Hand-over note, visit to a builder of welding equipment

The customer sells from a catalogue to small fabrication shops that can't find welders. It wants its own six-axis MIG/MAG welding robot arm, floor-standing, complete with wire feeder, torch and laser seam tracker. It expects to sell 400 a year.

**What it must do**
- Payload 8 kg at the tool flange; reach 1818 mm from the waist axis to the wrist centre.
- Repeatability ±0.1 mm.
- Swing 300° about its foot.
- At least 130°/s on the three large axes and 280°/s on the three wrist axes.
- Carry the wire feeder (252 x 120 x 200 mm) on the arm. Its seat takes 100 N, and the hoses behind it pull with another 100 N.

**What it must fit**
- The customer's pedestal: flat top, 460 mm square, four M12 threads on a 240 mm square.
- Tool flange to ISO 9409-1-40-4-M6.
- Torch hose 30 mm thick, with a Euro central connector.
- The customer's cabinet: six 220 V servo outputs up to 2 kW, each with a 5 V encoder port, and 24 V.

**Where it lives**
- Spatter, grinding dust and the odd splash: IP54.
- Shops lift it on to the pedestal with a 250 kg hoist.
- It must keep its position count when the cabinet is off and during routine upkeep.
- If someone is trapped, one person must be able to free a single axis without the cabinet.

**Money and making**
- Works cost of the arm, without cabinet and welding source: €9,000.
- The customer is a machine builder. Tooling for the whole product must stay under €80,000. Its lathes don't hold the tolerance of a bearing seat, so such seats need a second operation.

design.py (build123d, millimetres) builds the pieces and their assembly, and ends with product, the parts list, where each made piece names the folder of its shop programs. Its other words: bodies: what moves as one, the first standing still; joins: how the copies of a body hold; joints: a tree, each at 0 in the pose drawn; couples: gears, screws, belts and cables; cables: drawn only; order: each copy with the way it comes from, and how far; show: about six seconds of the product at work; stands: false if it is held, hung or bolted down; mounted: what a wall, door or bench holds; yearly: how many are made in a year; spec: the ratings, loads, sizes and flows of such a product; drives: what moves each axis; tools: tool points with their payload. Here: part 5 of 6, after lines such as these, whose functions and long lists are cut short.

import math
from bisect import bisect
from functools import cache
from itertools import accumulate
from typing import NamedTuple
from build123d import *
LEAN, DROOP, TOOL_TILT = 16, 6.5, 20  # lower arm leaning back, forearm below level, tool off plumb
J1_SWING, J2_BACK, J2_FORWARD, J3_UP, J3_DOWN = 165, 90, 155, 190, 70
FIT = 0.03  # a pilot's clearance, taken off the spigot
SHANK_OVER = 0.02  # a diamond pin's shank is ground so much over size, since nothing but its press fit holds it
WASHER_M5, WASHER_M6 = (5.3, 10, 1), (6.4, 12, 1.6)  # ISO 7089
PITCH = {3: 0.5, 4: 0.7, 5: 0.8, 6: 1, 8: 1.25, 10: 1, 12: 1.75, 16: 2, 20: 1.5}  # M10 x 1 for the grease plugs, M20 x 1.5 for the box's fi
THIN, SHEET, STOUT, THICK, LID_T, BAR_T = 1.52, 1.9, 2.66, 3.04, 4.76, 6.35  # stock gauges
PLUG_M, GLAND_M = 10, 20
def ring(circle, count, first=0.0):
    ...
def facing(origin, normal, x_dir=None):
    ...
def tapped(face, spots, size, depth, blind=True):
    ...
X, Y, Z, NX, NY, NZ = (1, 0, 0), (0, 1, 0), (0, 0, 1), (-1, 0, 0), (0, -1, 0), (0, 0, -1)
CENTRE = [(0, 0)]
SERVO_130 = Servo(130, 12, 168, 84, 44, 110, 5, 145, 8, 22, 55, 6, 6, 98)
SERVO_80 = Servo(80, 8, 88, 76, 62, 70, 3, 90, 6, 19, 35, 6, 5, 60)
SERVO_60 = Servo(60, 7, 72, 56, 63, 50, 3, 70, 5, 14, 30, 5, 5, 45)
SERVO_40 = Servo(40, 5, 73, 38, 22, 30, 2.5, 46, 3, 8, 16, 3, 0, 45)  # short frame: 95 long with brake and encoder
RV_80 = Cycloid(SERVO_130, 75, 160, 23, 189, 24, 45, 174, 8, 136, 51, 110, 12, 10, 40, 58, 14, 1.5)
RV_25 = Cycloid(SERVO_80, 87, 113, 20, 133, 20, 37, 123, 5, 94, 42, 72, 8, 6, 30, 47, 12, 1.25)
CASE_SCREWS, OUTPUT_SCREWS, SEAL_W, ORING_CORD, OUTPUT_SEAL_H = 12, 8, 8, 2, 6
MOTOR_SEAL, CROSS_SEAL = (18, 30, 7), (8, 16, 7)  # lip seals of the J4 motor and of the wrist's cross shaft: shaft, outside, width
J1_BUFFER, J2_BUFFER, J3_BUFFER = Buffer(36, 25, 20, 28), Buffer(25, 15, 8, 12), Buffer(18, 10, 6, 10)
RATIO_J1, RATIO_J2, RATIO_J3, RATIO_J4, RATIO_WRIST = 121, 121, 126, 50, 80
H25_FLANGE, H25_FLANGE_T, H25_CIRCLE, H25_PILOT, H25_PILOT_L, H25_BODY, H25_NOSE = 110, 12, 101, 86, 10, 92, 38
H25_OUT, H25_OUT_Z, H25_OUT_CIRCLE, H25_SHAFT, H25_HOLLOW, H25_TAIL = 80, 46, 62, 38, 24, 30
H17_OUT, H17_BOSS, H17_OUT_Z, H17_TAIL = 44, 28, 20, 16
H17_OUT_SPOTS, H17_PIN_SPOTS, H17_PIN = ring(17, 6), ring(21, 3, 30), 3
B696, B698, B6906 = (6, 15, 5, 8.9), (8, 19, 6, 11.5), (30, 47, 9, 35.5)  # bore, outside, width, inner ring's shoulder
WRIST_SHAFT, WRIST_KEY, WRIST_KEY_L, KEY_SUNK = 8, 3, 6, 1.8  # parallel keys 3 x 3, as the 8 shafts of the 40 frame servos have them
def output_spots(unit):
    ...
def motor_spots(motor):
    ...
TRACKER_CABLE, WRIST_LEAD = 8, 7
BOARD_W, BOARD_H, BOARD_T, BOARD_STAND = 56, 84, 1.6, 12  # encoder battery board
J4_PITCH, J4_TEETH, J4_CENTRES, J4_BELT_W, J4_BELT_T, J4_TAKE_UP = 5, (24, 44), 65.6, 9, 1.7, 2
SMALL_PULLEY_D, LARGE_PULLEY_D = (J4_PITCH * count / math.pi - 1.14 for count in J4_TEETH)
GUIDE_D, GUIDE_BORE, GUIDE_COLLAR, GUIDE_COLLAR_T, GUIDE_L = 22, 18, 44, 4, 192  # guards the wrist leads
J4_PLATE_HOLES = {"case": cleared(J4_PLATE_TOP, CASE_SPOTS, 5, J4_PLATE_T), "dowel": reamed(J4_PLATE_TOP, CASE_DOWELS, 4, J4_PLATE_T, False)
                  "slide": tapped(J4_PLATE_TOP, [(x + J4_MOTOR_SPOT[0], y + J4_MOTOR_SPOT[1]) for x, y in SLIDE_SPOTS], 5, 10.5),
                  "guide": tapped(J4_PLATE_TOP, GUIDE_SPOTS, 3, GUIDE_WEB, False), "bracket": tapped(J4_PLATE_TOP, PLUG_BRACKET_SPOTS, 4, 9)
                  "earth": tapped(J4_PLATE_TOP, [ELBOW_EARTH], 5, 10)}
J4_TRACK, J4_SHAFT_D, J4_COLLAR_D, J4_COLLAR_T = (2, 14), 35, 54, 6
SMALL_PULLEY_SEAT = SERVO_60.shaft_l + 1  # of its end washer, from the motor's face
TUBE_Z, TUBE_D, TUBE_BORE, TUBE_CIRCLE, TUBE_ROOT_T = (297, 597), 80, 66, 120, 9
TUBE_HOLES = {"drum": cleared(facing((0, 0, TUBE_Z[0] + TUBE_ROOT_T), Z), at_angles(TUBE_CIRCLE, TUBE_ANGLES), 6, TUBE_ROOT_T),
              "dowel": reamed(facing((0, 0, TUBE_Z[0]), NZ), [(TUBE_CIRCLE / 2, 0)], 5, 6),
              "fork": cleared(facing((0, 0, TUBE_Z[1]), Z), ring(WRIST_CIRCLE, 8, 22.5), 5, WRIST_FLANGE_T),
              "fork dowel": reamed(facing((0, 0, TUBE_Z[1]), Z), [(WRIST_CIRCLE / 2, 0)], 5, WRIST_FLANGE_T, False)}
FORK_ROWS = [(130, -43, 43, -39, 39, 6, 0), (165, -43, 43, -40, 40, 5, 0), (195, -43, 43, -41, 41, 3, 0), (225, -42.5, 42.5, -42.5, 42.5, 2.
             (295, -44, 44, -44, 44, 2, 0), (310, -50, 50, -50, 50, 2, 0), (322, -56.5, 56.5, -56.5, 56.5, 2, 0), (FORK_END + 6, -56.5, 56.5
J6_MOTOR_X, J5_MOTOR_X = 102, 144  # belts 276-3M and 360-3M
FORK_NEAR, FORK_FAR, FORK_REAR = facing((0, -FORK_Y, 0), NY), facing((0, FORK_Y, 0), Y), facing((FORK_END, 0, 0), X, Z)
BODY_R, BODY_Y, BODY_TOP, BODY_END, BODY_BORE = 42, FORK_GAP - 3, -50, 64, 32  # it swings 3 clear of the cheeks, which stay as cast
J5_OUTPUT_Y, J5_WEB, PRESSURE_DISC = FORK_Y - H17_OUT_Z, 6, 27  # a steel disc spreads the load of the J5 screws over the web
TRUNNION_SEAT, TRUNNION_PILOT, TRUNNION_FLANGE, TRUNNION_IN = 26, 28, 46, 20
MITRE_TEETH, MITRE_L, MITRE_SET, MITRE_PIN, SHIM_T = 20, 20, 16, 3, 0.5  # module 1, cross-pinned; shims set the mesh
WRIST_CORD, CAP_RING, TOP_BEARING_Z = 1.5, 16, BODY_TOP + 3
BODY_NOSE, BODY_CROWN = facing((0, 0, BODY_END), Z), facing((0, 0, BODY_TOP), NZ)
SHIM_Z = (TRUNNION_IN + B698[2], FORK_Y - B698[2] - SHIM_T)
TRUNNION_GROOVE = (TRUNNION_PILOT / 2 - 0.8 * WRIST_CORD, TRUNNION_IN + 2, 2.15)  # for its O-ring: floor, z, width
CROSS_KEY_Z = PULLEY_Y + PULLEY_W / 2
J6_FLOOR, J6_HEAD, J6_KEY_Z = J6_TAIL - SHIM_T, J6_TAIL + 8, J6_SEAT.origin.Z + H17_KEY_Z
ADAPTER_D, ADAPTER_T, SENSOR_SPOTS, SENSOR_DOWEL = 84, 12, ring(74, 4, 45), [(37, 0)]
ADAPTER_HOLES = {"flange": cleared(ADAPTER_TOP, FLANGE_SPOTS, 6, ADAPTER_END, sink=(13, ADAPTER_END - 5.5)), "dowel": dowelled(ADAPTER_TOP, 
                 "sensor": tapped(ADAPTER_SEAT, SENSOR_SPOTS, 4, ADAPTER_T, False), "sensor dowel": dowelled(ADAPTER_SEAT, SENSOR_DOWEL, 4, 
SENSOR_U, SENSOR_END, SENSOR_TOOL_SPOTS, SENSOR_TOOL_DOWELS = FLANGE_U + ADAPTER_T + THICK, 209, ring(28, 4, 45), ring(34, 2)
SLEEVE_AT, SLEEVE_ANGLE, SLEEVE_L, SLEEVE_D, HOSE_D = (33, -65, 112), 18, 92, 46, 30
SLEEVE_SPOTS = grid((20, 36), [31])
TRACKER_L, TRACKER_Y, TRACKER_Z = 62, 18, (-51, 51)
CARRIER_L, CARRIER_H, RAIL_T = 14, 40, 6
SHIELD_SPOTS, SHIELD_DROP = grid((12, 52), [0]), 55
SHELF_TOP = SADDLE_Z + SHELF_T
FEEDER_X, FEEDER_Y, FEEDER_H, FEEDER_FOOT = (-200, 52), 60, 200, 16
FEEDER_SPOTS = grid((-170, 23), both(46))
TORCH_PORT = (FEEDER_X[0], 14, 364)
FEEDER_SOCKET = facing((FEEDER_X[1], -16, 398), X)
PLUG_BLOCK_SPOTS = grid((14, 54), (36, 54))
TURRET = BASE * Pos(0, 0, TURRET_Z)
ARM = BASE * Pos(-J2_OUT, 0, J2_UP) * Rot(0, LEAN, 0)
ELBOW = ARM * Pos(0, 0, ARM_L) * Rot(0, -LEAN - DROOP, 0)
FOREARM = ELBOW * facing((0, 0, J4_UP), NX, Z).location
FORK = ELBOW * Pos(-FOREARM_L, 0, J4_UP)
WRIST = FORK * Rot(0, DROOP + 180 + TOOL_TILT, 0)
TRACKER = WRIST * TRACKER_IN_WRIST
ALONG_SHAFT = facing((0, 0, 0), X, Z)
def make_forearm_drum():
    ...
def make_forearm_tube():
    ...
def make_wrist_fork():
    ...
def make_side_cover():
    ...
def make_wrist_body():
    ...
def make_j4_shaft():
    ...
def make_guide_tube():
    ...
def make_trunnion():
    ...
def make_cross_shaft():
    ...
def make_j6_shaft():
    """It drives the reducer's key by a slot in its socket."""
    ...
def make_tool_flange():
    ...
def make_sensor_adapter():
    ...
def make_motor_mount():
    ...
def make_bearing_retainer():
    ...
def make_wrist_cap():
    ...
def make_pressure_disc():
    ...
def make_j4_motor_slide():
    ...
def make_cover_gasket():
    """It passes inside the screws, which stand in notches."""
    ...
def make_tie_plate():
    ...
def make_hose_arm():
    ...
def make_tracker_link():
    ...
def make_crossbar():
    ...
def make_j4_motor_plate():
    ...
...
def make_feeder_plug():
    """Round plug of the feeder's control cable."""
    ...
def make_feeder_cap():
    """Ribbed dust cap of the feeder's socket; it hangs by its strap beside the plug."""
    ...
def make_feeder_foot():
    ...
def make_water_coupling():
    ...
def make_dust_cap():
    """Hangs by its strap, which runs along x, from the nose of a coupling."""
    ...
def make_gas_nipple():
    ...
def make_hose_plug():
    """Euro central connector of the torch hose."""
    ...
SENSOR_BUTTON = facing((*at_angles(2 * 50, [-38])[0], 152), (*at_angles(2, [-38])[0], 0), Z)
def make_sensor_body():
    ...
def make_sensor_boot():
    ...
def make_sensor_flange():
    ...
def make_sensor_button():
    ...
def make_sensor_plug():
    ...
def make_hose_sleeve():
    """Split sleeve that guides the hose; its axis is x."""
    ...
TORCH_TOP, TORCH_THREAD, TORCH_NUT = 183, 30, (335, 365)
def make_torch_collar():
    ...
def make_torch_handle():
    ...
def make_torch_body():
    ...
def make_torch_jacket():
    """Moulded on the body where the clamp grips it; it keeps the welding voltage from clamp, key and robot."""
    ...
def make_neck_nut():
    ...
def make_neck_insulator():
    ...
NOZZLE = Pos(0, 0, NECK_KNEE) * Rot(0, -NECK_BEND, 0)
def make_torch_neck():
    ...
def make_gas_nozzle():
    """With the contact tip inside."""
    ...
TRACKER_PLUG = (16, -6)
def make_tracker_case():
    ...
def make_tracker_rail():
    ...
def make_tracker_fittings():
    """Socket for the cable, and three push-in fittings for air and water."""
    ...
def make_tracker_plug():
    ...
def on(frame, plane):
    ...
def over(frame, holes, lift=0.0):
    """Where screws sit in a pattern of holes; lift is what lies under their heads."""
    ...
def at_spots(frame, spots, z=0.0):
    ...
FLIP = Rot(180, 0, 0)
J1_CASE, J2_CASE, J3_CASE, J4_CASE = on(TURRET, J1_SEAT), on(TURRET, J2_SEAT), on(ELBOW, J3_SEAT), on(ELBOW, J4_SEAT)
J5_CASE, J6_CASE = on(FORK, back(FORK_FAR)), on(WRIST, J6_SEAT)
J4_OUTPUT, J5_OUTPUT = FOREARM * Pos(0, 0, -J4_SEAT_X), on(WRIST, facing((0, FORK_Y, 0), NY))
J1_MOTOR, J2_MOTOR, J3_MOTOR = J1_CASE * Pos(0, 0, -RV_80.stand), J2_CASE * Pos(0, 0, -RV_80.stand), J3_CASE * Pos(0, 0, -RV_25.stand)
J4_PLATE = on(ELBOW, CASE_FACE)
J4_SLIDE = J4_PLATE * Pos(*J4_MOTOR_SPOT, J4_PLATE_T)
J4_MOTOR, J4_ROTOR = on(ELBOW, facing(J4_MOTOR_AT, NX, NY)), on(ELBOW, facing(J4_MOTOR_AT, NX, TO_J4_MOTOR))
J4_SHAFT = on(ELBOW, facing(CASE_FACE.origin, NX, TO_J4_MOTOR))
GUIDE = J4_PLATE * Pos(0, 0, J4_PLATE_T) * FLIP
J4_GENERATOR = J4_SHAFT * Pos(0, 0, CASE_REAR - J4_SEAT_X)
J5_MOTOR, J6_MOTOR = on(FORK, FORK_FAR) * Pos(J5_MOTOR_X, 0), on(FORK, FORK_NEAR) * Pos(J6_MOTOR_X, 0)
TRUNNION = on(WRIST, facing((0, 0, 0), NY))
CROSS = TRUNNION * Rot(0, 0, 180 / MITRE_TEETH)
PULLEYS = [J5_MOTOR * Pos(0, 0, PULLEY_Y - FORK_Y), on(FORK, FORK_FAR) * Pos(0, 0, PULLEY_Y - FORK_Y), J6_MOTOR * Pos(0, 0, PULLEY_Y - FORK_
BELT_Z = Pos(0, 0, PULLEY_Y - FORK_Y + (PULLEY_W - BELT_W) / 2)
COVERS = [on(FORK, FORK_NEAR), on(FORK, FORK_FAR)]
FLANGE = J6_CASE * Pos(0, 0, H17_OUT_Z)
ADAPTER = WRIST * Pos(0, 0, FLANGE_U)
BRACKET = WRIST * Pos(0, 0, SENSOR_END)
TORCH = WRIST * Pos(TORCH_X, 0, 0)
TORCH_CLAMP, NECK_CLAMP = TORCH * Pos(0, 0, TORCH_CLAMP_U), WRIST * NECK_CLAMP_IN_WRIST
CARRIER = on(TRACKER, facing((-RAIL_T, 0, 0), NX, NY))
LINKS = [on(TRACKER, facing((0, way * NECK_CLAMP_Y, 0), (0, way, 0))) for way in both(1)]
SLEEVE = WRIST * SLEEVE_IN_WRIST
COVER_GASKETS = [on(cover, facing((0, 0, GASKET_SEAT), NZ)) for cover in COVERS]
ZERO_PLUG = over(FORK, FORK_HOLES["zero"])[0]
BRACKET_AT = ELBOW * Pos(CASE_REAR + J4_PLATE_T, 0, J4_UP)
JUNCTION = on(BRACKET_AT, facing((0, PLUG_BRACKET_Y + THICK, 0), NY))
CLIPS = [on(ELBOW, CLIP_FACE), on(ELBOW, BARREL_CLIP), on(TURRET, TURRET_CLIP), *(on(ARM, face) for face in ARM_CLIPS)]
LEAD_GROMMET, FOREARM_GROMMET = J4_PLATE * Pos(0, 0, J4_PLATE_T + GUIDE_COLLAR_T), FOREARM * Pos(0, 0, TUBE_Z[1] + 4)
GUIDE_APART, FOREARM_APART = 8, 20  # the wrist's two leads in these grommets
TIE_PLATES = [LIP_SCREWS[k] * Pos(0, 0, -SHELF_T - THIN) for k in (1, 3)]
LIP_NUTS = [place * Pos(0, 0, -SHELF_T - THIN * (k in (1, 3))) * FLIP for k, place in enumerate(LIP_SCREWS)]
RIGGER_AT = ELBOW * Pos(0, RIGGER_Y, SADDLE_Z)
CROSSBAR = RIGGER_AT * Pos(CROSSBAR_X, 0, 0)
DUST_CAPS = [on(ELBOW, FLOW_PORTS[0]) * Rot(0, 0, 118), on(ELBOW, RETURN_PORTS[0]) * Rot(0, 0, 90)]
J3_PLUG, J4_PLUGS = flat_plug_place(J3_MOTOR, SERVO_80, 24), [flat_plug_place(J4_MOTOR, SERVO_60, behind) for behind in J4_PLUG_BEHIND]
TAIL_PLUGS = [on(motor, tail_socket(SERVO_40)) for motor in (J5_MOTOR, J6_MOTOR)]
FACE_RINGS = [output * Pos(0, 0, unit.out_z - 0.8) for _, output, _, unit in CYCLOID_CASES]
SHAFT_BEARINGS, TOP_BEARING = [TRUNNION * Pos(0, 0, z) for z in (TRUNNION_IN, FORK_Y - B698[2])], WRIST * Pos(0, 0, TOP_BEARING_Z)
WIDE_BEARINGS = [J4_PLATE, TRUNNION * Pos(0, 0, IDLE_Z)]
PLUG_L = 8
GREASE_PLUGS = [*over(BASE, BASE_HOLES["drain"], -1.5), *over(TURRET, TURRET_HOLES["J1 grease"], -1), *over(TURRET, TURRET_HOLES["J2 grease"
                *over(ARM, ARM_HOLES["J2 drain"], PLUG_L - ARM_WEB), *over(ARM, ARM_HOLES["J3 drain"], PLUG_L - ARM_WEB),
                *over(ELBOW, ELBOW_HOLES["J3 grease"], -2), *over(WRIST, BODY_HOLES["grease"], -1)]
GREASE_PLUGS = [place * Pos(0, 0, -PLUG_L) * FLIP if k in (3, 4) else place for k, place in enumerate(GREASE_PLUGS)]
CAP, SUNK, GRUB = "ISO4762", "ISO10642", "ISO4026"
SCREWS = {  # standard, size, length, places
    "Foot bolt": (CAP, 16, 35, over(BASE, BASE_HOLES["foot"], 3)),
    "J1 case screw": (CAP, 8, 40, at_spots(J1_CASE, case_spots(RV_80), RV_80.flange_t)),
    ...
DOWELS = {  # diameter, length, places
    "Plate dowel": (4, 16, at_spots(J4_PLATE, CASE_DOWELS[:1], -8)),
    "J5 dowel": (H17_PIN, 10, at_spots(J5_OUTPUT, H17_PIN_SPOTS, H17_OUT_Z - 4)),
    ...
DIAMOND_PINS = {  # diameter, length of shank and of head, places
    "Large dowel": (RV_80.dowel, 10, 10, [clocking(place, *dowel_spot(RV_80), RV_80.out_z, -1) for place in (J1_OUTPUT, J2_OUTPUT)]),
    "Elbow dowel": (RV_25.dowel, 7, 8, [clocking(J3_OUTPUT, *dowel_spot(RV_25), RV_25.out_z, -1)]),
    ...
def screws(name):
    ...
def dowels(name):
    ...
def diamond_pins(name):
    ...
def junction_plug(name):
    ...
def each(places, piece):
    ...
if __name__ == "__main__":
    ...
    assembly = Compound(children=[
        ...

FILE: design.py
        FACE_RINGS[2] * make_o_ring(face_ring_bore(RV_25), ORING_CORD),  # RV25 face ring-1
        J3_MOTOR * make_stator(SERVO_80),  # Servo 80 stator-1
        J3_MOTOR * make_rotor(SERVO_80),  # Servo 80 rotor-1
        J3_MOTOR * make_brake(SERVO_80),  # Servo 80 brake-1
        J3_MOTOR * make_encoder(SERVO_80),  # Servo 80 encoder-1
        J3_MOTOR * make_motor_cap(SERVO_80),  # Servo 80 cap-1
        J3_PLUG * make_flat_plug(),  # Servo 80 plug-1
        J4_PLATE * make_j4_motor_plate(),  # J4 motor plate-1
        J4_MOTOR * make_stator(SERVO_60),  # Servo 60 stator-1
        J4_ROTOR * make_rotor(SERVO_60),  # Servo 60 rotor-1
        J4_MOTOR * make_brake(SERVO_60),  # Servo 60 brake-1
        J4_MOTOR * make_encoder(SERVO_60),  # Servo 60 encoder-1
        J4_MOTOR * make_motor_cap(SERVO_60),  # Servo 60 cap-1
        J4_MOTOR * Pos(0, 0, SERVO_60.pilot_h - MOTOR_SEAL[2]) * make_lip_seal(*MOTOR_SEAL),  # Servo 60 seal-1
        J4_PLUGS[0] * make_j4_plug(*J4_PLUG_SIZES[0]),  # Servo 60 plug-1
        J4_PLUGS[1] * make_j4_plug(*J4_PLUG_SIZES[1]),  # Servo 60 encoder plug-1
        J4_SLIDE * make_j4_motor_slide(),  # J4 motor slide-1
        *each(over(J4_PLATE, J4_PLATE_HOLES["slide"], BAR_T), make_washer(*WASHER_M5)),  # Slide washer
        J4_ROTOR * make_small_pulley(),  # Small pulley-1
        J4_ROTOR * Pos(0, 0, SMALL_PULLEY_SEAT) * make_washer(5.5, 22, 2),  # Small pulley washer-1
        J4_SHAFT * make_j4_shaft(),  # J4 shaft-1
        J4_SHAFT * make_large_pulley(),  # Large pulley-1
        J4_SHAFT * Pos(0, 0, (sum(J4_TRACK) - J4_BELT_W) / 2) * make_belt(J4_CENTRES, LARGE_PULLEY_D, SMALL_PULLEY_D, J4_BELT_T, J4_BELT_W),  # J4 belt-1
        GUIDE * make_guide_tube(),  # Guide tube-1
        LEAD_GROMMET * make_lead_grommet(GUIDE_BORE, GUIDE_BORE + 8, GUIDE_APART),  # Lead grommet-1
        J4_CASE * make_h25_case(),  # H25 case-1
        J4_OUTPUT * make_h25_output(),  # H25 output-1
        J4_GENERATOR * make_h25_generator(),  # H25 wave generator-1
        J4_CASE * Pos(0, 0, -5) * make_o_ring(o_ring_bore(H25_PILOT), ORING_CORD),  # H25 pilot ring-1
        *each(WIDE_BEARINGS, make_bearing_ring(B6906, False)),  # Bearing 6906 inner
        *each(WIDE_BEARINGS, make_bearing_ring(B6906, True)),  # Bearing 6906 outer
        *each(CLIPS, make_conduit_clip()),  # Conduit clip
        BRACKET_AT * make_plug_bracket(),  # Plug bracket-1
        JUNCTION * make_elbow_junction(),  # Elbow junction-1
        junction_plug("Wrist power plug"),  # Wrist power plug-1
        junction_plug("Wrist encoder plug"),  # Wrist encoder plug-1
        junction_plug("J4 power plug"),  # J4 power plug-1
        junction_plug("J4 encoder plug"),  # J4 encoder plug-1
        junction_plug("J5 lead plug"),  # J5 lead plug-1
        junction_plug("J6 lead plug"),  # J6 lead plug-1
        FOREARM * make_forearm_drum(),  # Forearm drum-1
        FOREARM * make_forearm_tube(),  # Forearm tube-1
        *each(over(FOREARM, TUBE_HOLES["drum"]), make_washer(*WASHER_M6)),  # Tube washer
        FOREARM_GROMMET * make_lead_grommet(TUBE_BORE - 4, TUBE_BORE, FOREARM_APART),  # Forearm grommet-1
        FORK * make_wrist_fork(),  # Wrist fork-1
        FORK * Pos(TIE_X, 0, 0) * make_cable_tie((2 * FORK_ROWS[4][2] + 0.4, 0, 0), (TRACKER_CABLE + 0.6, *TIED_AT)),  # Cable tie-1
        *each(COVERS, make_side_cover()),  # Side cover
        *each(COVER_GASKETS, make_cover_gasket()),  # Cover gasket
        ZERO_PLUG * make_zero_plug(),  # Zero plug-1
        *each((J5_MOTOR, J6_MOTOR), make_motor_mount()),  # Motor mount
        *each((J5_MOTOR, J6_MOTOR), make_stator(SERVO_40)),  # Servo 40 stator
        *each((J5_MOTOR, J6_MOTOR), make_rotor(SERVO_40)),  # Servo 40 rotor
        *each((J5_MOTOR, J6_MOTOR), make_brake(SERVO_40)),  # Servo 40 brake
        *each((J5_MOTOR, J6_MOTOR), make_encoder(SERVO_40)),  # Servo 40 encoder
        *each((J5_MOTOR, J6_MOTOR), make_motor_cap(SERVO_40)),  # Servo 40 cap
        *each(TAIL_PLUGS, make_tail_plug()),  # Servo 40 plug
        *each(PULLEYS[0::2], make_pulley(True)),  # Motor pulley
        *each(PULLEYS[1::2], make_pulley(False)),  # Plain pulley
        on(FORK, FORK_FAR) * BELT_Z * make_belt(J5_MOTOR_X),  # J5 belt-1
        on(FORK, FORK_NEAR) * BELT_Z * make_belt(J6_MOTOR_X),  # J6 belt-1
        *each((J5_CASE, J6_CASE), make_h17_case()),  # H17 case
        *each((J5_OUTPUT, J6_CASE), make_h17_output()),  # H17 output
        *each((J5_CASE, J6_CASE), make_h17_generator()),  # H17 wave generator
        on(FORK, FORK_NEAR) * make_bearing_retainer(),  # Bearing retainer-1
        WRIST * make_wrist_body(),  # Wrist body-1
        on(WRIST, BODY_CROWN) * make_wrist_cap(),  # Wrist cap-1
        WRIST * Pos(0, 0, BODY_TOP + 0.4 * WRIST_CORD) * make_o_ring(CAP_RING, WRIST_CORD),  # Cap ring-1
        J5_OUTPUT * Pos(0, 0, H17_OUT_Z + J5_WEB) * make_pressure_disc(),  # Pressure disc-1
        *each([TRUNNION * Pos(0, 0, z) for z in SHIM_Z], make_washer(B698[1] - 3, B698[1] - 0.1, SHIM_T)),  # Bearing shim
        WRIST * Pos(0, 0, J6_FLOOR) * make_washer(3, WRIST_SHAFT - 0.1, SHIM_T),  # Mesh shim-1
        TRUNNION * Pos(0, 0, TRUNNION_GROOVE[1] + TRUNNION_GROOVE[2] / 2) * make_o_ring(TRUNNION_PILOT - 2 * WRIST_CORD, WRIST_CORD),  # Trunnion ring-1
        TRUNNION * Pos(0, 0, SHIM_Z[1] - 2) * FLIP * make_lip_seal(*CROSS_SEAL),  # Cross shaft seal-1
        TRUNNION * make_trunnion(),  # Trunnion-1
        CROSS * make_cross_shaft(),  # Cross shaft-1
        on(CROSS, ALONG_SHAFT) * Pos(CROSS_KEY_Z, 0, WRIST_SHAFT / 2 - KEY_SUNK) * make_parallel_key(),  # Pulley key-1
        WRIST * make_j6_shaft(),  # J6 shaft-1
        *each((CROSS, WRIST), make_mitre_gear()),  # Mitre gear
        *each(SHAFT_BEARINGS, make_bearing_ring(B698, False)),  # Bearing 698 inner
        *each(SHAFT_BEARINGS, make_bearing_ring(B698, True)),  # Bearing 698 outer
        TOP_BEARING * make_bearing_ring(B696, False),  # Bearing 696 inner-1
        TOP_BEARING * make_bearing_ring(B696, True),  # Bearing 696 outer-1
        FLANGE * make_tool_flange(),  # Tool flange-1
        ADAPTER * make_sensor_adapter(),  # Sensor adapter-1
        *each(over(ADAPTER, ADAPTER_HOLES["flange"]), make_washer(*WASHER_M6)),  # Adapter washer
        ADAPTER * Pos(0, 0, ADAPTER_T) * make_hose_arm(),  # Hose arm-1
        SLEEVE * make_hose_sleeve(),  # Hose sleeve-1
        WRIST * make_sensor_body(),  # Sensor body-1
        WRIST * make_sensor_boot(),  # Sensor boot-1
        WRIST * make_sensor_flange(),  # Sensor flange-1
        on(WRIST, SENSOR_BUTTON) * make_sensor_button(),  # Sensor button-1
        WRIST * make_sensor_plug(),  # Sensor plug-1
        BRACKET * make_torch_bracket(),  # Torch bracket-1
        TORCH_CLAMP * make_torch_clamp(),  # Torch clamp-1
        TORCH * make_torch_collar(),  # Torch collar-1
        TORCH * make_torch_handle(),  # Torch handle-1
        TORCH * make_torch_body(),  # Torch body-1
        TORCH * make_torch_jacket(),  # Torch jacket-1
        TORCH * make_neck_nut(),  # Neck nut-1
        TORCH * make_neck_insulator(),  # Neck insulator-1
        TORCH * make_torch_neck(),  # Torch neck-1
        TORCH * NOZZLE * make_gas_nozzle(),  # Gas nozzle-1
        NECK_CLAMP * make_neck_clamp(),  # Neck clamp-1
        NECK_CLAMP * make_neck_cap(),  # Neck cap-1
        *each(LINKS, make_tracker_link()),  # Tracker link
        CARRIER * make_tracker_carrier(),  # Tracker carrier-1
        TRACKER * make_tracker_case(),  # Tracker case-1
        TRACKER * make_tracker_rail(),  # Tracker rail-1
        TRACKER * make_tracker_fittings(),  # Tracker fittings-1
        TRACKER * Pos(TRACKER_PLUG) * make_tracker_plug(),  # Tracker plug-1
        TRACKER * Pos(0, 0, TRACKER_Z[0]) * make_spatter_shield(),  # Spatter shield-1
        ELBOW * make_feeder_shelf(),  # Feeder shelf-1
        *each(TIE_PLATES, make_tie_plate()),  # Tie plate
        *each(LIP_NUTS, make_nut()),  # Lip nut
        RIGGER_AT * make_outrigger(),  # Outrigger-1
        CROSSBAR * make_crossbar(),  # Crossbar-1
        CROSSBAR * Pos(0, 0, BAR_T) * make_cable_hoop(),  # Cable hoop-1
        ELBOW * make_feeder_case(),  # Feeder case-1
        ELBOW * make_feeder_drive(),  # Feeder drive-1
        on(ELBOW, FEEDER_SOCKET) * make_feeder_plug(),  # Feeder plug-1
        on(ELBOW, FEEDER_SOCKET) * make_feeder_cap(),  # Feeder cap-1
        *each(at_spots(ELBOW, FEEDER_SPOTS, SHELF_TOP), make_feeder_foot()),  # Feeder foot
        *each([on(ELBOW, port) for port in FLOW_PORTS], make_water_coupling()),  # Flow coupling
        *each([on(ELBOW, port) for port in RETURN_PORTS], make_water_coupling()),  # Return coupling
        DUST_CAPS[0] * make_dust_cap(),  # Flow dust cap-1
        DUST_CAPS[1] * make_dust_cap(),  # Return dust cap-1
        on(ELBOW, GAS_PORT) * make_gas_nipple(),  # Gas nipple-1
        on(ELBOW, facing(TORCH_PORT, NX)) * make_hose_plug(),  # Hose plug-1
        *each(GREASE_PLUGS, make_screw(GRUB, PLUG_M, PLUG_L)),  # Grease plug
        *screws("Foot bolt"),  # Foot bolt
        *screws("J1 case screw"),  # J1 case screw
        *screws("J2 case screw"),  # J2 case screw
        *screws("J3 case screw"),  # J3 case screw
        *screws("J4 case screw"),  # J4 case screw
        *screws("J5 case screw"),  # J5 case screw
        *screws("J6 case screw"),  # J6 case screw
        *screws("J1 output screw"),  # J1 output screw
        *screws("J2 output screw"),  # J2 output screw
        *screws("J3 output screw"),  # J3 output screw
        *screws("J4 output screw"),  # J4 output screw
        *screws("J5 output screw"),  # J5 output screw
        *screws("J6 output screw"),  # J6 output screw
        *screws("J1 motor screw"),  # J1 motor screw
        *screws("J2 motor screw"),  # J2 motor screw
        *screws("J3 motor screw"),  # J3 motor screw
        *screws("J4 motor screw"),  # J4 motor screw
        *screws("J5 motor screw"),  # J5 motor screw
        *screws("J6 motor screw"),  # J6 motor screw
        *screws("J1 gear screw"),  # J1 gear screw
        *screws("J2 gear screw"),  # J2 gear screw
        *screws("J3 gear screw"),  # J3 gear screw
        *screws("Slide screw"),  # Slide screw
        *screws("Small pulley screw"),  # Small pulley screw
        *screws("Large pulley screw"),  # Large pulley screw
        *screws("J4 set screw"),  # J4 set screw
        *screws("Pulley set screw"),  # Pulley set screw
        *screws("Shaft set screw"),  # Shaft set screw
        *screws("Hatch screw"),  # Hatch screw
        *screws("Box screw"),  # Box screw
        *screws("Lid screw"),  # Lid screw
        *screws("Earth screw"),  # Earth screw
        *screws("Socket screw"),  # Socket screw
        *screws("Board screw"),  # Board screw
        *screws("Trunk screw"),  # Trunk screw
        *screws("Duct screw"),  # Duct screw
        *screws("Hub screw"),  # Hub screw
        *screws("Plate screw"),  # Plate screw
        *screws("Guide screw"),  # Guide screw
        *screws("Bracket screw"),  # Bracket screw
        *screws("Clip screw"),  # Clip screw
        *screws("Block screw"),  # Block screw
        *screws("Tube screw"),  # Tube screw
        *screws("Fork screw"),  # Fork screw
        *screws("Trunnion screw"),  # Trunnion screw
        *screws("Retainer screw"),  # Retainer screw
        *screws("Cap screw"),  # Cap screw
        *screws("J5 mount screw"),  # J5 mount screw
        *screws("J6 mount screw"),  # J6 mount screw
        *screws("Near cover screw"),  # Near cover screw
        *screws("Far cover screw"),  # Far cover screw
        *screws("Adapter screw"),  # Adapter screw
        *screws("Sensor screw"),  # Sensor screw
        *screws("Sleeve screw"),  # Sleeve screw
        *screws("Torch bracket screw"),  # Torch bracket screw
        *screws("Torch clamp screw"),  # Torch clamp screw
        *screws("Pinch screw"),  # Pinch screw
        *screws("Neck screw"),  # Neck screw
        *screws("Carrier screw"),  # Carrier screw
        *screws("Near link screw"),  # Near link screw
        *screws("Far link screw"),  # Far link screw
        *screws("Shield screw"),  # Shield screw
        *screws("Shelf screw"),  # Shelf screw
        *screws("Lip screw"),  # Lip screw
        *screws("Feeder screw"),  # Feeder screw
        *screws("Outrigger screw"),  # Outrigger screw
        *screws("Crossbar screw"),  # Crossbar screw
        *screws("Hoop screw"),  # Hoop screw
        *diamond_pins("Large dowel"),  # Large dowel
        *diamond_pins("Elbow dowel"),  # Elbow dowel
        *dowels("Plate dowel"),  # Plate dowel
        *diamond_pins("Plate diamond pin"),  # Plate diamond pin
        *diamond_pins("Forearm dowel"),  # Forearm dowel
        *dowels("J5 dowel"),  # J5 dowel
        *dowels("J6 dowel"),  # J6 dowel
        *diamond_pins("Tool dowel"),  # Tool dowel
        *dowels("Mitre pin"),  # Mitre pin
        *diamond_pins("Sensor dowel"),  # Sensor dowel
        *dowels("Bracket dowel"),  # Bracket dowel
        *diamond_pins("Bracket diamond pin"),  # Bracket diamond pin
        *dowels("Torch key"),  # Torch key
    ])

# ---------------------------------------------------------------- the product's description
ORANGE, BLACK, GREY, BLUE = "#c8652f paint", "black paint", "#45443f paint", "#2a6cae plastic"
IRON, CAST_ALU, ALU, SHEET_ALU, STEEL, SHEET_STEEL, ALLOY = "ductile iron", "aluminium A356", "aluminium 6061-T6", "aluminium 5052-H32", "mild steel S235", "steel DC01", "alloy steel 42CrMo4"
FOAM = "foam"  # closed-cell EPDM, self-adhesive

MADE = {
    "Adapter plate": (STEEL, "#a9502a paint"), "Foot bush": (ALLOY, "steel"), "Base": (IRON, BLACK), "Hatch": (STEEL, BLACK), "Connector box": (CAST_ALU, BLACK), "Connector lid": (STEEL, BLACK),
    "Battery board": ("FR4", "green plastic"), "Turret": (IRON, ORANGE), "Trunk plate": (STEEL, "zinc steel"), "Cable duct": (SHEET_STEEL, ORANGE), "Lower arm": (IRON, ORANGE),
    "Hub cover": (SHEET_ALU, ORANGE), "Elbow housing": (CAST_ALU, ORANGE), "J4 motor plate": (ALU, ORANGE), "J4 motor slide": (STEEL, BLACK),
    "J4 shaft": (ALLOY, "steel"), "Guide tube": ("acetal (POM)", "white plastic"), "Plug bracket": (STEEL, BLACK), "Forearm drum": (CAST_ALU, ORANGE), "Forearm tube": (CAST_ALU, ORANGE),
    "Wrist fork": (CAST_ALU, ORANGE), "Side cover": (CAST_ALU, ORANGE), "Motor mount": (STEEL, "zinc steel"), "Bearing retainer": (SHEET_STEEL, "zinc steel"), "Wrist body": (CAST_ALU, ORANGE),
    "Wrist cap": (SHEET_ALU, ORANGE), "Trunnion": (ALLOY, "steel"), "Cross shaft": (ALLOY, "steel"), "J6 shaft": (ALLOY, "steel"), "Tool flange": (ALLOY, "blackened steel"),
    "Sensor adapter": (ALU, "aluminium"), "Hose arm": (SHEET_ALU, "aluminium"), "Torch bracket": (SHEET_ALU, "aluminium"), "Torch clamp": (ALU, "aluminium"), "Neck clamp": (ALU, BLACK),
    "Neck cap": (ALU, BLACK), "Tracker link": (SHEET_ALU, BLACK), "Tracker carrier": (ALU, BLACK),
    "Spatter shield": (SHEET_ALU, BLACK), "Feeder shelf": (STEEL, "#2b2b29 paint"), "Outrigger": (STEEL, "#2b2b29 paint"), "Crossbar": (STEEL, "#2b2b29 paint"),
    "Cable hoop": (STEEL, "zinc steel"), "Tie plate": (SHEET_STEEL, "zinc steel"), "Pressure disc": (SHEET_STEEL, "zinc steel"),
    "Hatch gasket": (FOAM, "black rubber"), "Box gasket": (FOAM, "black rubber"), "Cover gasket": (FOAM, "black rubber"),
}


def threads_of(*patterns):
    point = lambda holes, x, y, z: list(holes.face.from_local_coords((x, y, z)))
    return [{"male": False, "d": holes.d, "pitch": PITCH[holes.d], "from": point(holes, x, y, 0), "to": point(holes, x, y, -holes.depth)} for holes in patterns for x, y in holes.spots]


def top_threads(z, spots, size, depth, way=Z):
    return threads_of(tapped(facing((0, 0, z), way), spots, size, depth))


def stud(d, pitch, start, end):
    return [{"male": True, "d": d, "pitch": pitch, "from": [0, 0, start], "to": [0, 0, end]}]


def unit(name, parts):
    """The parts of one bought unit: finish, material, grams and, if it has any, threads."""
    return {part: {"bought": name, "finish": finish, "material": material, "grams": grams, **({"threads": more[0]} if more else {})} for part, (finish, material, grams, *more) in parts.items()}


def servo(m, rating, grams, cap_finish, plug=None):
    name = f"Servo {m.frame}"
    parts = {f"{name} stator": (BLACK, "aluminium", grams[0], *([] if m.large else [top_threads(0, motor_spots(m), m.screw, 6)])),
             f"{name} rotor": ("steel", "steel", grams[1], *([top_threads(m.shaft_l, CENTRE, m.end_screw, 16)] if m.large else [])),
             f"{name} brake": ("blackened steel", "steel", grams[2]), f"{name} encoder": ("black plastic", "PBT", grams[3]), f"{name} cap": (cap_finish, "aluminium", grams[4])}
    return unit(f"AC servo motor {m.frame} mm, 220 V {rating}, with 24 V brake, 17-bit encoder and plugs", {**parts, **(plug or {})})


def cycloid(name, size, ratio, rating, grams):
    return unit(f"cycloidal reducer {name}, {ratio}:1, {rating} N m", {
        f"{name} case": ("blackened steel", "steel", grams[0]), f"{name} output": ("steel", "steel", grams[1], top_threads(size.out_z, output_spots(size), size.out_screw, 2 * size.out_screw + 2)),
        f"{name} main bearing": ("steel", "steel", grams[2]), f"{name} input gear": ("steel", "steel", grams[3]), f"{name} seal": ("black rubber", "rubber FKM", grams[4])})


def single(name, bought, finish, material, grams, *threads):
    return unit(bought, {name: (finish, material, grams, *threads)})


def o_ring(bore_d, cord=ORING_CORD):
    return {"bought": f"ORING {bore_d:g}x{cord}", "material": "rubber NBR"}


def buffer(name, size, grams):
    return single(name, f"polyurethane-faced steel stop {size.d} x {size.high} on an M{size.stud} stud, class 10.9", "black rubber", "steel", grams, stud(size.stud, PITCH[size.stud], 0, -size.stud_l))


PULLEY_THREAD, BOX_THREAD = threads_of(PULLEY_SET_HOLE), stud(GLAND_M, PITCH[GLAND_M], 0, -8)
PIECES = {
    **{name: {"folder": name.lower().replace(" ", "_"), "material": material, "finish": finish} for name, (material, finish) in MADE.items()},
    **{name: {"bought": f"{standard} M{d}x{length:g}"} for name, (standard, d, length, _) in SCREWS.items()},
    **{name: {"bought": f"ISO2338 {d}x{length}"} for name, (d, length, _) in DOWELS.items()},
    **{name: {"bought": f"diamond locating pin {d}, press-in shank {d + SHANK_OVER:g} x {shank}, head {d - FIT:g} x {head}, hardened and ground", "finish": "steel", "material": "steel"}
       for name, (d, shank, head, _) in DIAMOND_PINS.items()},
    **servo(SERVO_130, "2 kW 7.7 N m, to 3500 rpm", (5500, 2100, 1300, 120, 350), BLACK, {name: ("#1d211b paint", "aluminium", 110) for name in ("Angle plug", "Encoder plug")}),
    **servo(SERVO_80, "750 W 2.4 N m, to 4500 rpm", (1750, 600, 350, 90, 260), "#b9b9bc paint", {"Servo 80 plug": ("black plastic", "PBT", 50)}),
    **servo(SERVO_60, "400 W 1.27 N m, to 6000 rpm", (1000, 300, 170, 60, 130), "#b9b9bc paint", {"Servo 60 plug": ("black plastic", "PBT", 12), "Servo 60 encoder plug": ("black plastic", "PBT", 8),
            "Servo 60 seal": ("black rubber", "rubber FKM", 5)}),
    **servo(SERVO_40, "100 W 0.32 N m, to 6000 rpm", (380, 90, 60, 30, 30), "black plastic"),
    **single("Servo 40 plug", "keyed plug for power, brake and encoder of a 40 mm motor, 400 V 5 A", "black plastic", "PBT", 4),
    **cycloid("RV80", RV_80, RATIO_J1, 784, (3300, 5100, 420, 470, 35)), **cycloid("RV25", RV_25, RATIO_J3, 245, (1400, 2000, 220, 190, 22)),
    **unit("strain wave reducer size 25, 50:1, 51 N m, hollow shaft, crossed-roller bearing, greased and sealed", {
        "H25 case": ("steel", "steel", 950), "H25 output": ("steel", "steel", 700, top_threads(H25_OUT_Z, ring(H25_OUT_CIRCLE, 8, 22.5), 5, 10)), "H25 wave generator": ("steel", "steel", 430)}),
    **unit("strain wave reducer size 17, 80:1, 22 N m, input shaft, crossed-roller bearing", {
        "H17 case": (ORANGE, "steel", 290), "H17 output": ("steel", "steel", 150, top_threads(H17_OUT_Z, H17_OUT_SPOTS, 4, 8)), "H17 wave generator": ("steel", "steel", 60)}),
    **unit("ball bearing 6906-2RS, 30 x 47 x 9", {"Bearing 6906 inner": ("steel", "steel", 18), "Bearing 6906 outer": ("steel", "steel", 32)}),
    **{f"Bearing {size} {part}": {"bought": f"BEARING {size}"} for size in (696, 698) for part in ("inner", "outer")},
    "Cap ring": o_ring(CAP_RING, WRIST_CORD), "Trunnion ring": o_ring(TRUNNION_PILOT - 2 * WRIST_CORD, WRIST_CORD), "Lip nut": {"bought": "ISO4032 M4"},
    "RV80 pilot ring": o_ring(o_ring_bore(RV_80.pilot)), "RV80 face ring": o_ring(face_ring_bore(RV_80)), "RV25 pilot ring": o_ring(o_ring_bore(RV_25.pilot)),
    "RV25 face ring": o_ring(face_ring_bore(RV_25)), "H25 pilot ring": o_ring(o_ring_bore(H25_PILOT)),
    "Foot washer": {"bought": "ISO7089 M16"}, "Adapter washer": {"bought": "ISO7089 M6"}, "Tube washer": {"bought": "ISO7089 M6"}, "Slide washer": {"bought": "ISO7089 M5"},
    "Stand-off": {"bought": f"STANDOFF M3x{BOARD_STAND}"},
    **single("Large lip seal", "radial shaft seal 40 x 58 x 8 FKM", "black rubber", "rubber FKM", 18), **single("Small lip seal", "radial shaft seal 30 x 47 x 8 FKM", "black rubber", "rubber FKM", 13),
    **single("Cross shaft seal", "radial shaft seal 8 x 16 x 7 FKM", "black rubber", "rubber FKM", 2), **single("Pulley key", "parallel key DIN 6885 A 3 x 3 x 6", "steel", "steel", 0.4),
    **single("RV80 seal washer", "bonded seal washer M6, 6.7 x 10 x 1, steel with FKM lip", "zinc steel", "steel", 0.3),
    **single("RV25 seal washer", "bonded seal washer M5, 5.7 x 9 x 1, steel with FKM lip", "zinc steel", "steel", 0.3),
    **single("Small pulley washer", "shaft end washer 5.5 x 22 x 2", "zinc steel", "steel", 5),
    **single("Grease plug", "pipe plug DIN 906 M10x1", "zinc steel", "steel", 4, stud(PLUG_M, 1, 0, -PLUG_L)),
    **buffer("Waist buffer", J1_BUFFER, 230), **buffer("Shoulder buffer", J2_BUFFER, 30), **buffer("Elbow buffer", J3_BUFFER, 11),
    **single("Tracker gland", f"cable gland M{GLAND_M} with strain relief and sealing washer, for {TRACKER_CABLE}", "black plastic", "PA6", 10, BOX_THREAD),
    **single("Brake release socket", f"round keyed socket M{GLAND_M}, 12 contacts of 3 A, IP67, with screw cap", "nickel", "brass", 45, BOX_THREAD),
    **single("Socket seal", "flange seal NBR of a size 10 B bulkhead housing", "black rubber", "rubber NBR", 1),
    **single("Waist seal", "V-ring VL 250 NBR", "black rubber", "rubber NBR", 24), **single("Zero plug", "blanking plug 4 with stem", "black rubber", "rubber NBR", 0.2),
    **single("Motor pulley", "timing pulley HTD 3M, 24 teeth, bore 8 with keyway, with flanges", "aluminium", "aluminium", 9, PULLEY_THREAD),
    **single("Plain pulley", "timing pulley HTD 3M, 24 teeth, bore 8 with keyway, without flanges", "aluminium", "aluminium", 8, PULLEY_THREAD),
    **single("Small pulley", "timing pulley HTD 5M, 24 teeth, bore 14 with keyway, recessed, flange on the hub's side", "aluminium", "aluminium", 42),
    **single("Large pulley", "timing pulley HTD 5M, 44 teeth, bore 35 H7, four counterbored holes, one flange", "aluminium", "aluminium", 82),
    **single("J4 belt", "timing belt 305-5M-9", "black rubber", "rubber CR", 11),
    **single("J5 belt", "timing belt 360-3M-6", "black rubber", "rubber CR", 6), **single("J6 belt", "timing belt 276-3M-6", "black rubber", "rubber CR", 5),
    **single("Mitre gear", "mitre gear, module 1, 20 teeth, bore 8 with cross hole 3, hardened", "blackened steel", "steel", 17),
    **unit("industrial connector size 10 B, 250 V, 42 crimp contacts of 10 A and earth, male on the robot, coded left, latched, IP65 with flange gasket, with its cable to the cabinet", {
        "Connector socket": ("#8d9192 paint", "aluminium", 190), "Connector hood": ("#8d9192 paint", "aluminium", 260), "Power cable": ("black rubber", "PVC", 130)}),
    **unit("industrial connector size 10 B, 250 V, 42 crimp contacts of 10 A, female on the robot, coded right, latched, IP65 with flange gasket, with its cable to the cabinet", {
        "Encoder socket": ("#8d9192 paint", "aluminium", 190), "Encoder hood": ("#8d9192 paint", "aluminium", 260), "Encoder cable": ("black rubber", "PVC", 60)}),
    **unit("distributor box with six keyed sockets and their plugs, 500 V 16 A, IP65", {
        "Elbow junction": ("#c9c9c4 plastic", "PA6", 90, top_threads(0, PLUG_BLOCK_SPOTS, 3, 9)), **{name: ("black plastic", "PA6", 8) for name in JUNCTION_PLUGS}}),
    **unit("MIG feeder unit 24 V 80 W, with Euro connector", {
        "Feeder case": (GREY, "steel", 2600, [*threads_of(*FEEDER_HOLES), {"male": True, "d": EURO_THREAD, "pitch": 2, "from": list(TORCH_PORT), "to": [TORCH_PORT[0] - 14, *TORCH_PORT[1:]]}]),
        "Feeder drive": ("aluminium", "aluminium", 3400), "Feeder plug": ("black plastic", "PA6", 20), "Feeder cap": ("black rubber", "rubber NBR", 10)}),
    **single("Feeder foot", "insulating foot 26 x 16, M6 stud and M6 insert", "#dcdccb plastic", "PA6", 12, top_threads(0, CENTRE, 6, 10, NZ) + stud(6, 1, FEEDER_FOOT, FEEDER_FOOT + FITTING_L)),
    **single("Flow coupling", "quick coupling DN5 M10x1, blue", "#2d3f9a plastic", "brass", 35, stud(PLUG_M, 1, 0, -FITTING_L)),
    **single("Return coupling", "quick coupling DN5 M10x1, red", "#c8402e plastic", "brass", 35, stud(PLUG_M, 1, 0, -FITTING_L)),
    **single("Flow dust cap", "dust cap with strap, DN5, blue", BLUE, "rubber NBR", 4), **single("Return dust cap", "dust cap with strap, DN5, red", "#c8402e plastic", "rubber NBR", 4),
    **single("Earth lug", "ring terminal M5, 2.5 mm2", "nickel", "brass", 2), **single("Toothed washer", "toothed lock washer DIN 6798 A 5.3", "zinc steel", "steel", 0.3),
    **single("Small toothed washer", "toothed lock washer DIN 6798 A 4.3", "zinc steel", "steel", 0.2),
    **single("Duct grommet", "cable bushing for a hole of 28", "black rubber", "rubber NBR", 2),
    **single("Gas nipple", "hose nipple 8, M10x1", "brass", "brass", 15, stud(PLUG_M, 1, 0, -FITTING_L)),
    **single("Hose plug", "Euro central plug with its kink guard", BLUE, "PA6", 350, [{"male": False, "d": EURO_THREAD, "pitch": 2, "from": [0, 0, 3], "to": [0, 0, 14]}]),
    **single("Bearing shim", "shim ring 16 x 19 x 0.5, chosen to set the mesh", "steel", "steel", 0.4), **single("Mesh shim", "shim ring 3 x 8 x 0.5, chosen to set the mesh", "steel", "steel", 0.2),
    **single("Conduit clip", "rubber-lined cable clamp DIN 3016, 30 x 12", "zinc steel", "steel", 13), **single("Window liner", "edge guard, closed to a ring of 44 x 130", "black rubber", "rubber EPDM", 14),
    **single("Conduit tie", "cable tie 120 x 4.8", "white plastic", "PA6", 1), **single("Harness tie", "cable tie 160 x 4.8", "white plastic", "PA6", 1),
    **single("Forearm grommet", "slit cable grommet 62, for two leads of 7", "black rubber", "rubber NBR", 35), **single("Type plate", "self-adhesive type plate 92 x 58", "aluminium", "aluminium", 7),
    **single("Cable tie", "cable tie 360 x 4.8", "white plastic", "PA6", 2), **single("Harness grommet", "slit cable grommet 66 x 30, for eleven leads", "black rubber", "rubber NBR", 20),
    **single("Entry grommet", "slit cable grommet 68 x 42, for eleven leads", "black rubber", "rubber NBR", 50),
    **single("Lead grommet", "slit cable grommet 18, for two leads of 7", "black rubber", "rubber NBR", 3),
    **single("Label holder", "self-adhesive label holder 78 x 24", "#e4ddcd plastic", "ABS", 10),
    **single("Hose sleeve", "hose guide sleeve, size 36", "#e6d83c plastic", "PA6", 55, top_threads(SENSOR_U - SLEEVE_AT[2], [(x, -y) for x, y in SLEEVE_SPOTS], 4, 10, NZ)),
    **unit("torch collision sensor, 24 V contact", {
        "Sensor body": ("aluminium", "aluminium", 480), "Sensor boot": ("#1f78b8 paint", "aluminium", 110), "Sensor flange": ("aluminium", "aluminium", 50, top_threads(SENSOR_END, SENSOR_TOOL_SPOTS, 5, 8.5)),
        "Sensor button": ("#7a2420 plastic", "PC", 2), "Sensor plug": ("black plastic", "PA6", 12)}),
    **unit("robot MIG torch body 350 A, with insulated clamping seat", {
        "Torch collar": ("aluminium", "aluminium", 40), "Torch handle": (BLUE, "PA6", 190), "Torch jacket": ("#b8b4a4 plastic", "PPS-GF40", 40),
        "Torch body": ("brass", "brass", 220, stud(TORCH_THREAD, 1.5, TORCH_NUT[0], 350))}),
    **unit("torch neck 22 degrees, 350 A, insulated outside, with contact tip and gas nozzle", {
        "Neck nut": ("#8f8d88 paint", "aluminium", 90, [{"male": False, "d": TORCH_THREAD, "pitch": 1.5, "from": [0, 0, TORCH_NUT[0]], "to": [0, 0, 350]}]),
        "Neck insulator": ("#4b93c4 plastic", "PA6", 25), "Torch neck": ("brass", "brass", 190), "Gas nozzle": ("nickel", "copper", 85)}),
    **unit("laser seam tracker 24 V 6 W", {
        "Tracker case": ("#b89a55 paint", "aluminium", 330, top_threads(TRACKER_Z[0], SHIELD_SPOTS, 3, 7, NZ)),
        "Tracker rail": (BLACK, "aluminium", 42, threads_of(tapped(facing((-RAIL_T, 0, 0), NX), CARRIER_SPOTS, 4, RAIL_T))),
        "Tracker fittings": ("nickel", "brass", 25), "Tracker plug": ("black plastic", "PA6", 12)}),
}


def every(*names):
    """All copies of these screws or dowels."""
    return [f"{name}-{k + 1}" for name in names for k in range(len({**SCREWS, **DOWELS, **DIAMOND_PINS}[name][-1]))]


def copy(number, *names):
    return [f"{name}-{number}" for name in names]


def copies(name, *numbers):
    return [f"{name}-{number}" for number in numbers]


def motor_frame(size, number):
    return copy(number, *(f"Servo {size} {part}" for part in ("stator", "brake", "encoder", "cap")))


def point(frame, *xyz):
    return list((frame * Pos(*xyz or (0, 0, 0))).position)


def way(frame, direction=Z):
    return list(Vector(point(frame, *direction)) - frame.position)


FEEDER = [*copy(1, "Feeder case", "Feeder drive", "Feeder plug", "Feeder cap", "Gas nipple", "Hose plug", "Flow dust cap", "Return dust cap"), *copies("Feeder foot", 1, 2, 3, 4), *copies("Flow coupling", 1, 2), *copies("Return coupling", 1, 2)]
SENSOR = copy(1, "Sensor body", "Sensor boot", "Sensor flange", "Sensor button", "Sensor plug")
TORCH_BODY, TORCH_NECK = copy(1, "Torch collar", "Torch handle", "Torch body", "Torch jacket"), copy(1, "Neck nut", "Neck insulator", "Torch neck", "Gas nozzle")
SEAM_TRACKER = copy(1, "Tracker case", "Tracker rail", "Tracker fittings", "Tracker plug")
SHELF_NUTS = copies("Lip nut", *range(1, len(LIP_NUTS) + 1))
TUBE_WASHERS = copies("Tube washer", *range(1, len(TUBE_HOLES["drum"].spots) + 1))
EARTH_SET, CLIP_SET = ("Toothed washer", "Earth lug", "Earth screw"), ("Conduit clip", "Clip screw")
BODIES = {
    "base": ["Base-1"],
    "turret": [*copy(1, "Turret", "Label holder", "Harness grommet", "Cable duct", "Duct grommet", "Conduit tie", "Harness tie"), *copies("Shoulder buffer", 1, 2),
               *copy(2, *EARTH_SET), *copy(3, *CLIP_SET), *copies("Toothed washer", 5, 6), *motor_frame(130, 1), *motor_frame(130, 2), *copies("Angle plug", 1, 2), *copies("Encoder plug", 1, 2),
               *copies("RV80 case", 1, 2), *copies("RV80 main bearing", 1, 2, 3, 4), *copies("RV80 seal", 1, 2), *copies("Large lip seal", 1, 2), *copies("RV80 pilot ring", 1, 2), *copies("Grease plug", 2, 3),
               *every("J1 case screw", "J2 case screw", "J1 motor screw", "J2 motor screw", "Duct screw")],
    "lower arm": [*copy(1, "Lower arm", "RV25 output", "RV25 face ring", "Elbow dowel"), *copies("Hub cover", 1, 2), *copy(2, "RV80 output", "RV80 face ring", "Large dowel"),
                  *copies("Elbow buffer", 1, 2), *copies("Window liner", 1, 2), *copy(4, *EARTH_SET, *CLIP_SET), *copy(5, *CLIP_SET),
                  *copies("Grease plug", 4, 5), *every("J2 output screw", "J3 output screw", "Hub screw")],
    "elbow": [*copy(1, "Elbow housing", "RV25 case", "RV25 seal", "Small lip seal", "RV25 pilot ring", "Servo 80 plug", "Servo 60 plug", "Servo 60 encoder plug", "Servo 60 seal",
                    "J4 motor plate", "J4 motor slide", "J4 belt", "Guide tube", "Lead grommet",
                    "H25 case", "H25 pilot ring", "Bearing 6906 outer", "Plug bracket", "Elbow junction", *JUNCTION_PLUGS, "Feeder shelf", "Outrigger", "Crossbar", "Cable hoop", *CLIP_SET), *copy(2, *CLIP_SET),
              *copies("RV25 main bearing", 1, 2), *motor_frame(80, 1), *motor_frame(60, 1), *FEEDER, *copy(3, *EARTH_SET), *copies("Small toothed washer", 1, 2), "Grease plug-6", *copies("Slide washer", 1, 2, 3, 4),
              *copies("Tie plate", 1, 2), *SHELF_NUTS,
              *every("J3 case screw", "J3 motor screw", "J4 case screw", "J4 motor screw", "Slide screw", "Plate screw", "Plate dowel", "Plate diamond pin", "Guide screw", "Bracket screw", "Block screw",
                     "Shelf screw", "Lip screw", "Feeder screw", "Outrigger screw", "Crossbar screw", "Hoop screw")],
    "forearm": [*copy(1, "Forearm drum", "Forearm tube", "Forearm grommet", "Wrist fork", "H25 output", "H17 case", "Bearing retainer", "Cable tie", "J5 belt", "J6 belt", "Zero plug"), "Bearing 6906 outer-2",
                *copies("Side cover", 1, 2), *copies("Cover gasket", 1, 2), *TUBE_WASHERS,
                *copies("Motor mount", 1, 2), *copies("Servo 40 plug", 1, 2), *motor_frame(40, 1), *motor_frame(40, 2),
                *every("J4 output screw", "Tube screw", "Fork screw", "Forearm dowel", "J5 case screw", "Retainer screw", "J5 motor screw", "J6 motor screw", "J5 mount screw", "J6 mount screw",
                       "Near cover screw", "Far cover screw")],
    "wrist": [*copy(1, "Wrist body", "Wrist cap", "Cap ring", "Pressure disc", "Trunnion", "Trunnion ring", "Cross shaft seal", "H17 output", "Bearing 696 outer"), *copy(2, "H17 case", "Bearing 6906 inner"),
              *copies("Bearing 698 outer", 1, 2), *copies("Bearing shim", 1, 2), *copies("Grease plug", 7, 8),
              *every("J5 output screw", "J5 dowel", "J6 case screw", "Trunnion screw", "Cap screw")],
    "tool": ["H17 output-2", *copy(1, "Tool flange", "Sensor adapter", "Hose arm", "Hose sleeve", "Torch bracket", "Torch clamp", "Neck clamp", "Neck cap", "Tracker carrier", "Spatter shield"),
             *copies("Tracker link", 1, 2), *copies("Adapter washer", 1, 2, 3, 4), *SENSOR, *TORCH_BODY, *TORCH_NECK, *SEAM_TRACKER,
             *every("J6 output screw", "J6 dowel", "Tool dowel", "Sensor dowel", "Bracket dowel", "Bracket diamond pin", "Torch key", "Adapter screw", "Sensor screw", "Sleeve screw", "Torch bracket screw", "Torch clamp screw", "Pinch screw", "Neck screw", "Carrier screw",
                    "Near link screw", "Far link screw", "Shield screw")],
    "J1 rotor": copy(1, "Servo 130 rotor", "RV80 input gear", "RV80 seal washer", "J1 gear screw"),
    "J2 rotor": [*copy(2, "Servo 130 rotor", "RV80 input gear", "RV80 seal washer"), "J2 gear screw-1"],
    "J3 rotor": copy(1, "Servo 80 rotor", "RV25 input gear", "RV25 seal washer", "J3 gear screw"),
    "J4 rotor": copy(1, "Servo 60 rotor", "Small pulley", "Small pulley washer", "Small pulley screw"),
    "J4 input": [*copy(1, "J4 shaft", "Large pulley", "H25 wave generator", "Bearing 6906 inner"), *every("J4 set screw", "Large pulley screw")],
    "J5 rotor": copy(1, "Servo 40 rotor", "Motor pulley", "Pulley set screw"),
    "J5 input": [*copy(1, "H17 wave generator", "Plain pulley"), "Pulley set screw-2"],
    "J6 rotor": [*copy(2, "Servo 40 rotor", "Motor pulley"), "Pulley set screw-3"],
    "J6 cross shaft": [*copy(1, "Cross shaft", "Mitre gear", "Mitre pin", "Pulley key"), "Plain pulley-2", "Pulley set screw-4", *copies("Bearing 698 inner", 1, 2)],
    "J6 input": [*copy(1, "J6 shaft", "Mesh shim", "Shaft set screw", "Bearing 696 inner"), *copy(2, "H17 wave generator", "Mitre gear", "Mitre pin")],
}


def hinge(name, parent, moves, frame, axis=Z, span=None):
    return {"name": name, "type": "hinge", "on": parent, "moves": moves, "at": point(frame), "axis": way(frame, axis), **({"range": span} if span else {})}


J3_POSE, J5_POSE = LEAN + DROOP, 90 - TOOL_TILT - DROOP
JOINTS = [
    hinge("J1", "base", "turret", TURRET, Z, [-J1_SWING, J1_SWING]),
    hinge("J2", "turret", "lower arm", ARM, NY, [LEAN - J2_BACK, LEAN + J2_FORWARD]),
    hinge("J3", "lower arm", "elbow", ELBOW, NY, [-J3_UP - J3_POSE, J3_DOWN - J3_POSE]),
    hinge("J4", "elbow", "forearm", J4_CASE, Z, [-170, 170]),
    # With J6 as drawn, the hose sleeve meets the fork at 117 degrees of J5 upward; the bare wrist goes the whole way.
    hinge("J5", "forearm", "wrist", FORK, NY, [-120 - J5_POSE, 120 - J5_POSE]),
    hinge("J6", "wrist", "tool", FLANGE, Z, [-360, 360]),
    hinge("J1 rotor", "turret", "J1 rotor", J1_MOTOR), hinge("J2 rotor", "turret", "J2 rotor", J2_MOTOR), hinge("J3 rotor", "elbow", "J3 rotor", J3_MOTOR),
    hinge("J4 input", "elbow", "J4 input", J4_SHAFT), hinge("J4 rotor", "elbow", "J4 rotor", J4_ROTOR),
    hinge("J5 input", "forearm", "J5 input", J5_CASE, NZ), hinge("J5 rotor", "forearm", "J5 rotor", J5_MOTOR),
    hinge("J6 input", "wrist", "J6 input", J6_CASE), hinge("J6 cross shaft", "wrist", "J6 cross shaft", CROSS), hinge("J6 rotor", "forearm", "J6 rotor", J6_MOTOR),
]


def reducer(follows, drive, ratio, first, second):
    return {"follows": follows, "drive": drive, "ratio": ratio, "between": [first, second], "unit": True}


COUPLES = [  # each large motor is screwed to the link that holds its reducer's case, so it has the reducer's full ratio
    reducer("J1 rotor", "J1", RATIO_J1, "RV80 input gear-1", "RV80 output-1"),
    reducer("J2 rotor", "J2", -RATIO_J2, "RV80 input gear-2", "RV80 output-2"),
    reducer("J3 rotor", "J3", RATIO_J3, "RV25 input gear-1", "RV25 output-1"),
    reducer("J4 input", "J4", -RATIO_J4, "H25 wave generator-1", "H25 output-1"),
    {"follows": "J4 rotor", "drive": "J4 input", "between": ["Small pulley-1", "Large pulley-1"], "belt": "J4 belt-1"},
    reducer("J5 input", "J5", RATIO_WRIST, "H17 wave generator-1", "H17 output-1"),
    {"follows": "J5 rotor", "drive": "J5 input", "between": ["Motor pulley-1", "Plain pulley-1"], "belt": "J5 belt-1"},
    reducer("J6 input", "J6", -RATIO_WRIST, "H17 wave generator-2", "H17 output-2"),
    {"follows": "J6 cross shaft", "drive": "J6 input", "ratio": -1, "between": ["Mitre gear-1", "Mitre gear-2"]},
    {"follows": "J6 rotor", "drive": "J6 cross shaft", "between": ["Motor pulley-2", "Plain pulley-2"], "belt": "J6 belt-1"},
]


def drive(joint, size, number, rated, peak, speed, **more):
    return {"joint": joint, "by": copy(number, f"Servo {size} stator", f"Servo {size} rotor"), "rated": rated, "peak": peak, "speed": speed, "brake": True, **more}


# Each torque is within the reducer's rating and within what the motor gives through its gearing at an efficiency of 0.8.
DRIVES = [drive("J1", 130, 1, 745, 1900, 150), drive("J2", 130, 2, 745, 1900, 150), drive("J3", 80, 1, 230, 610, 160),
          drive("J4", 60, 1, 51, 127, 360), drive("J5", 40, 1, 19, 43, 320), drive("J6", 40, 2, 18, 43, 360, **{"with": "J5"})]
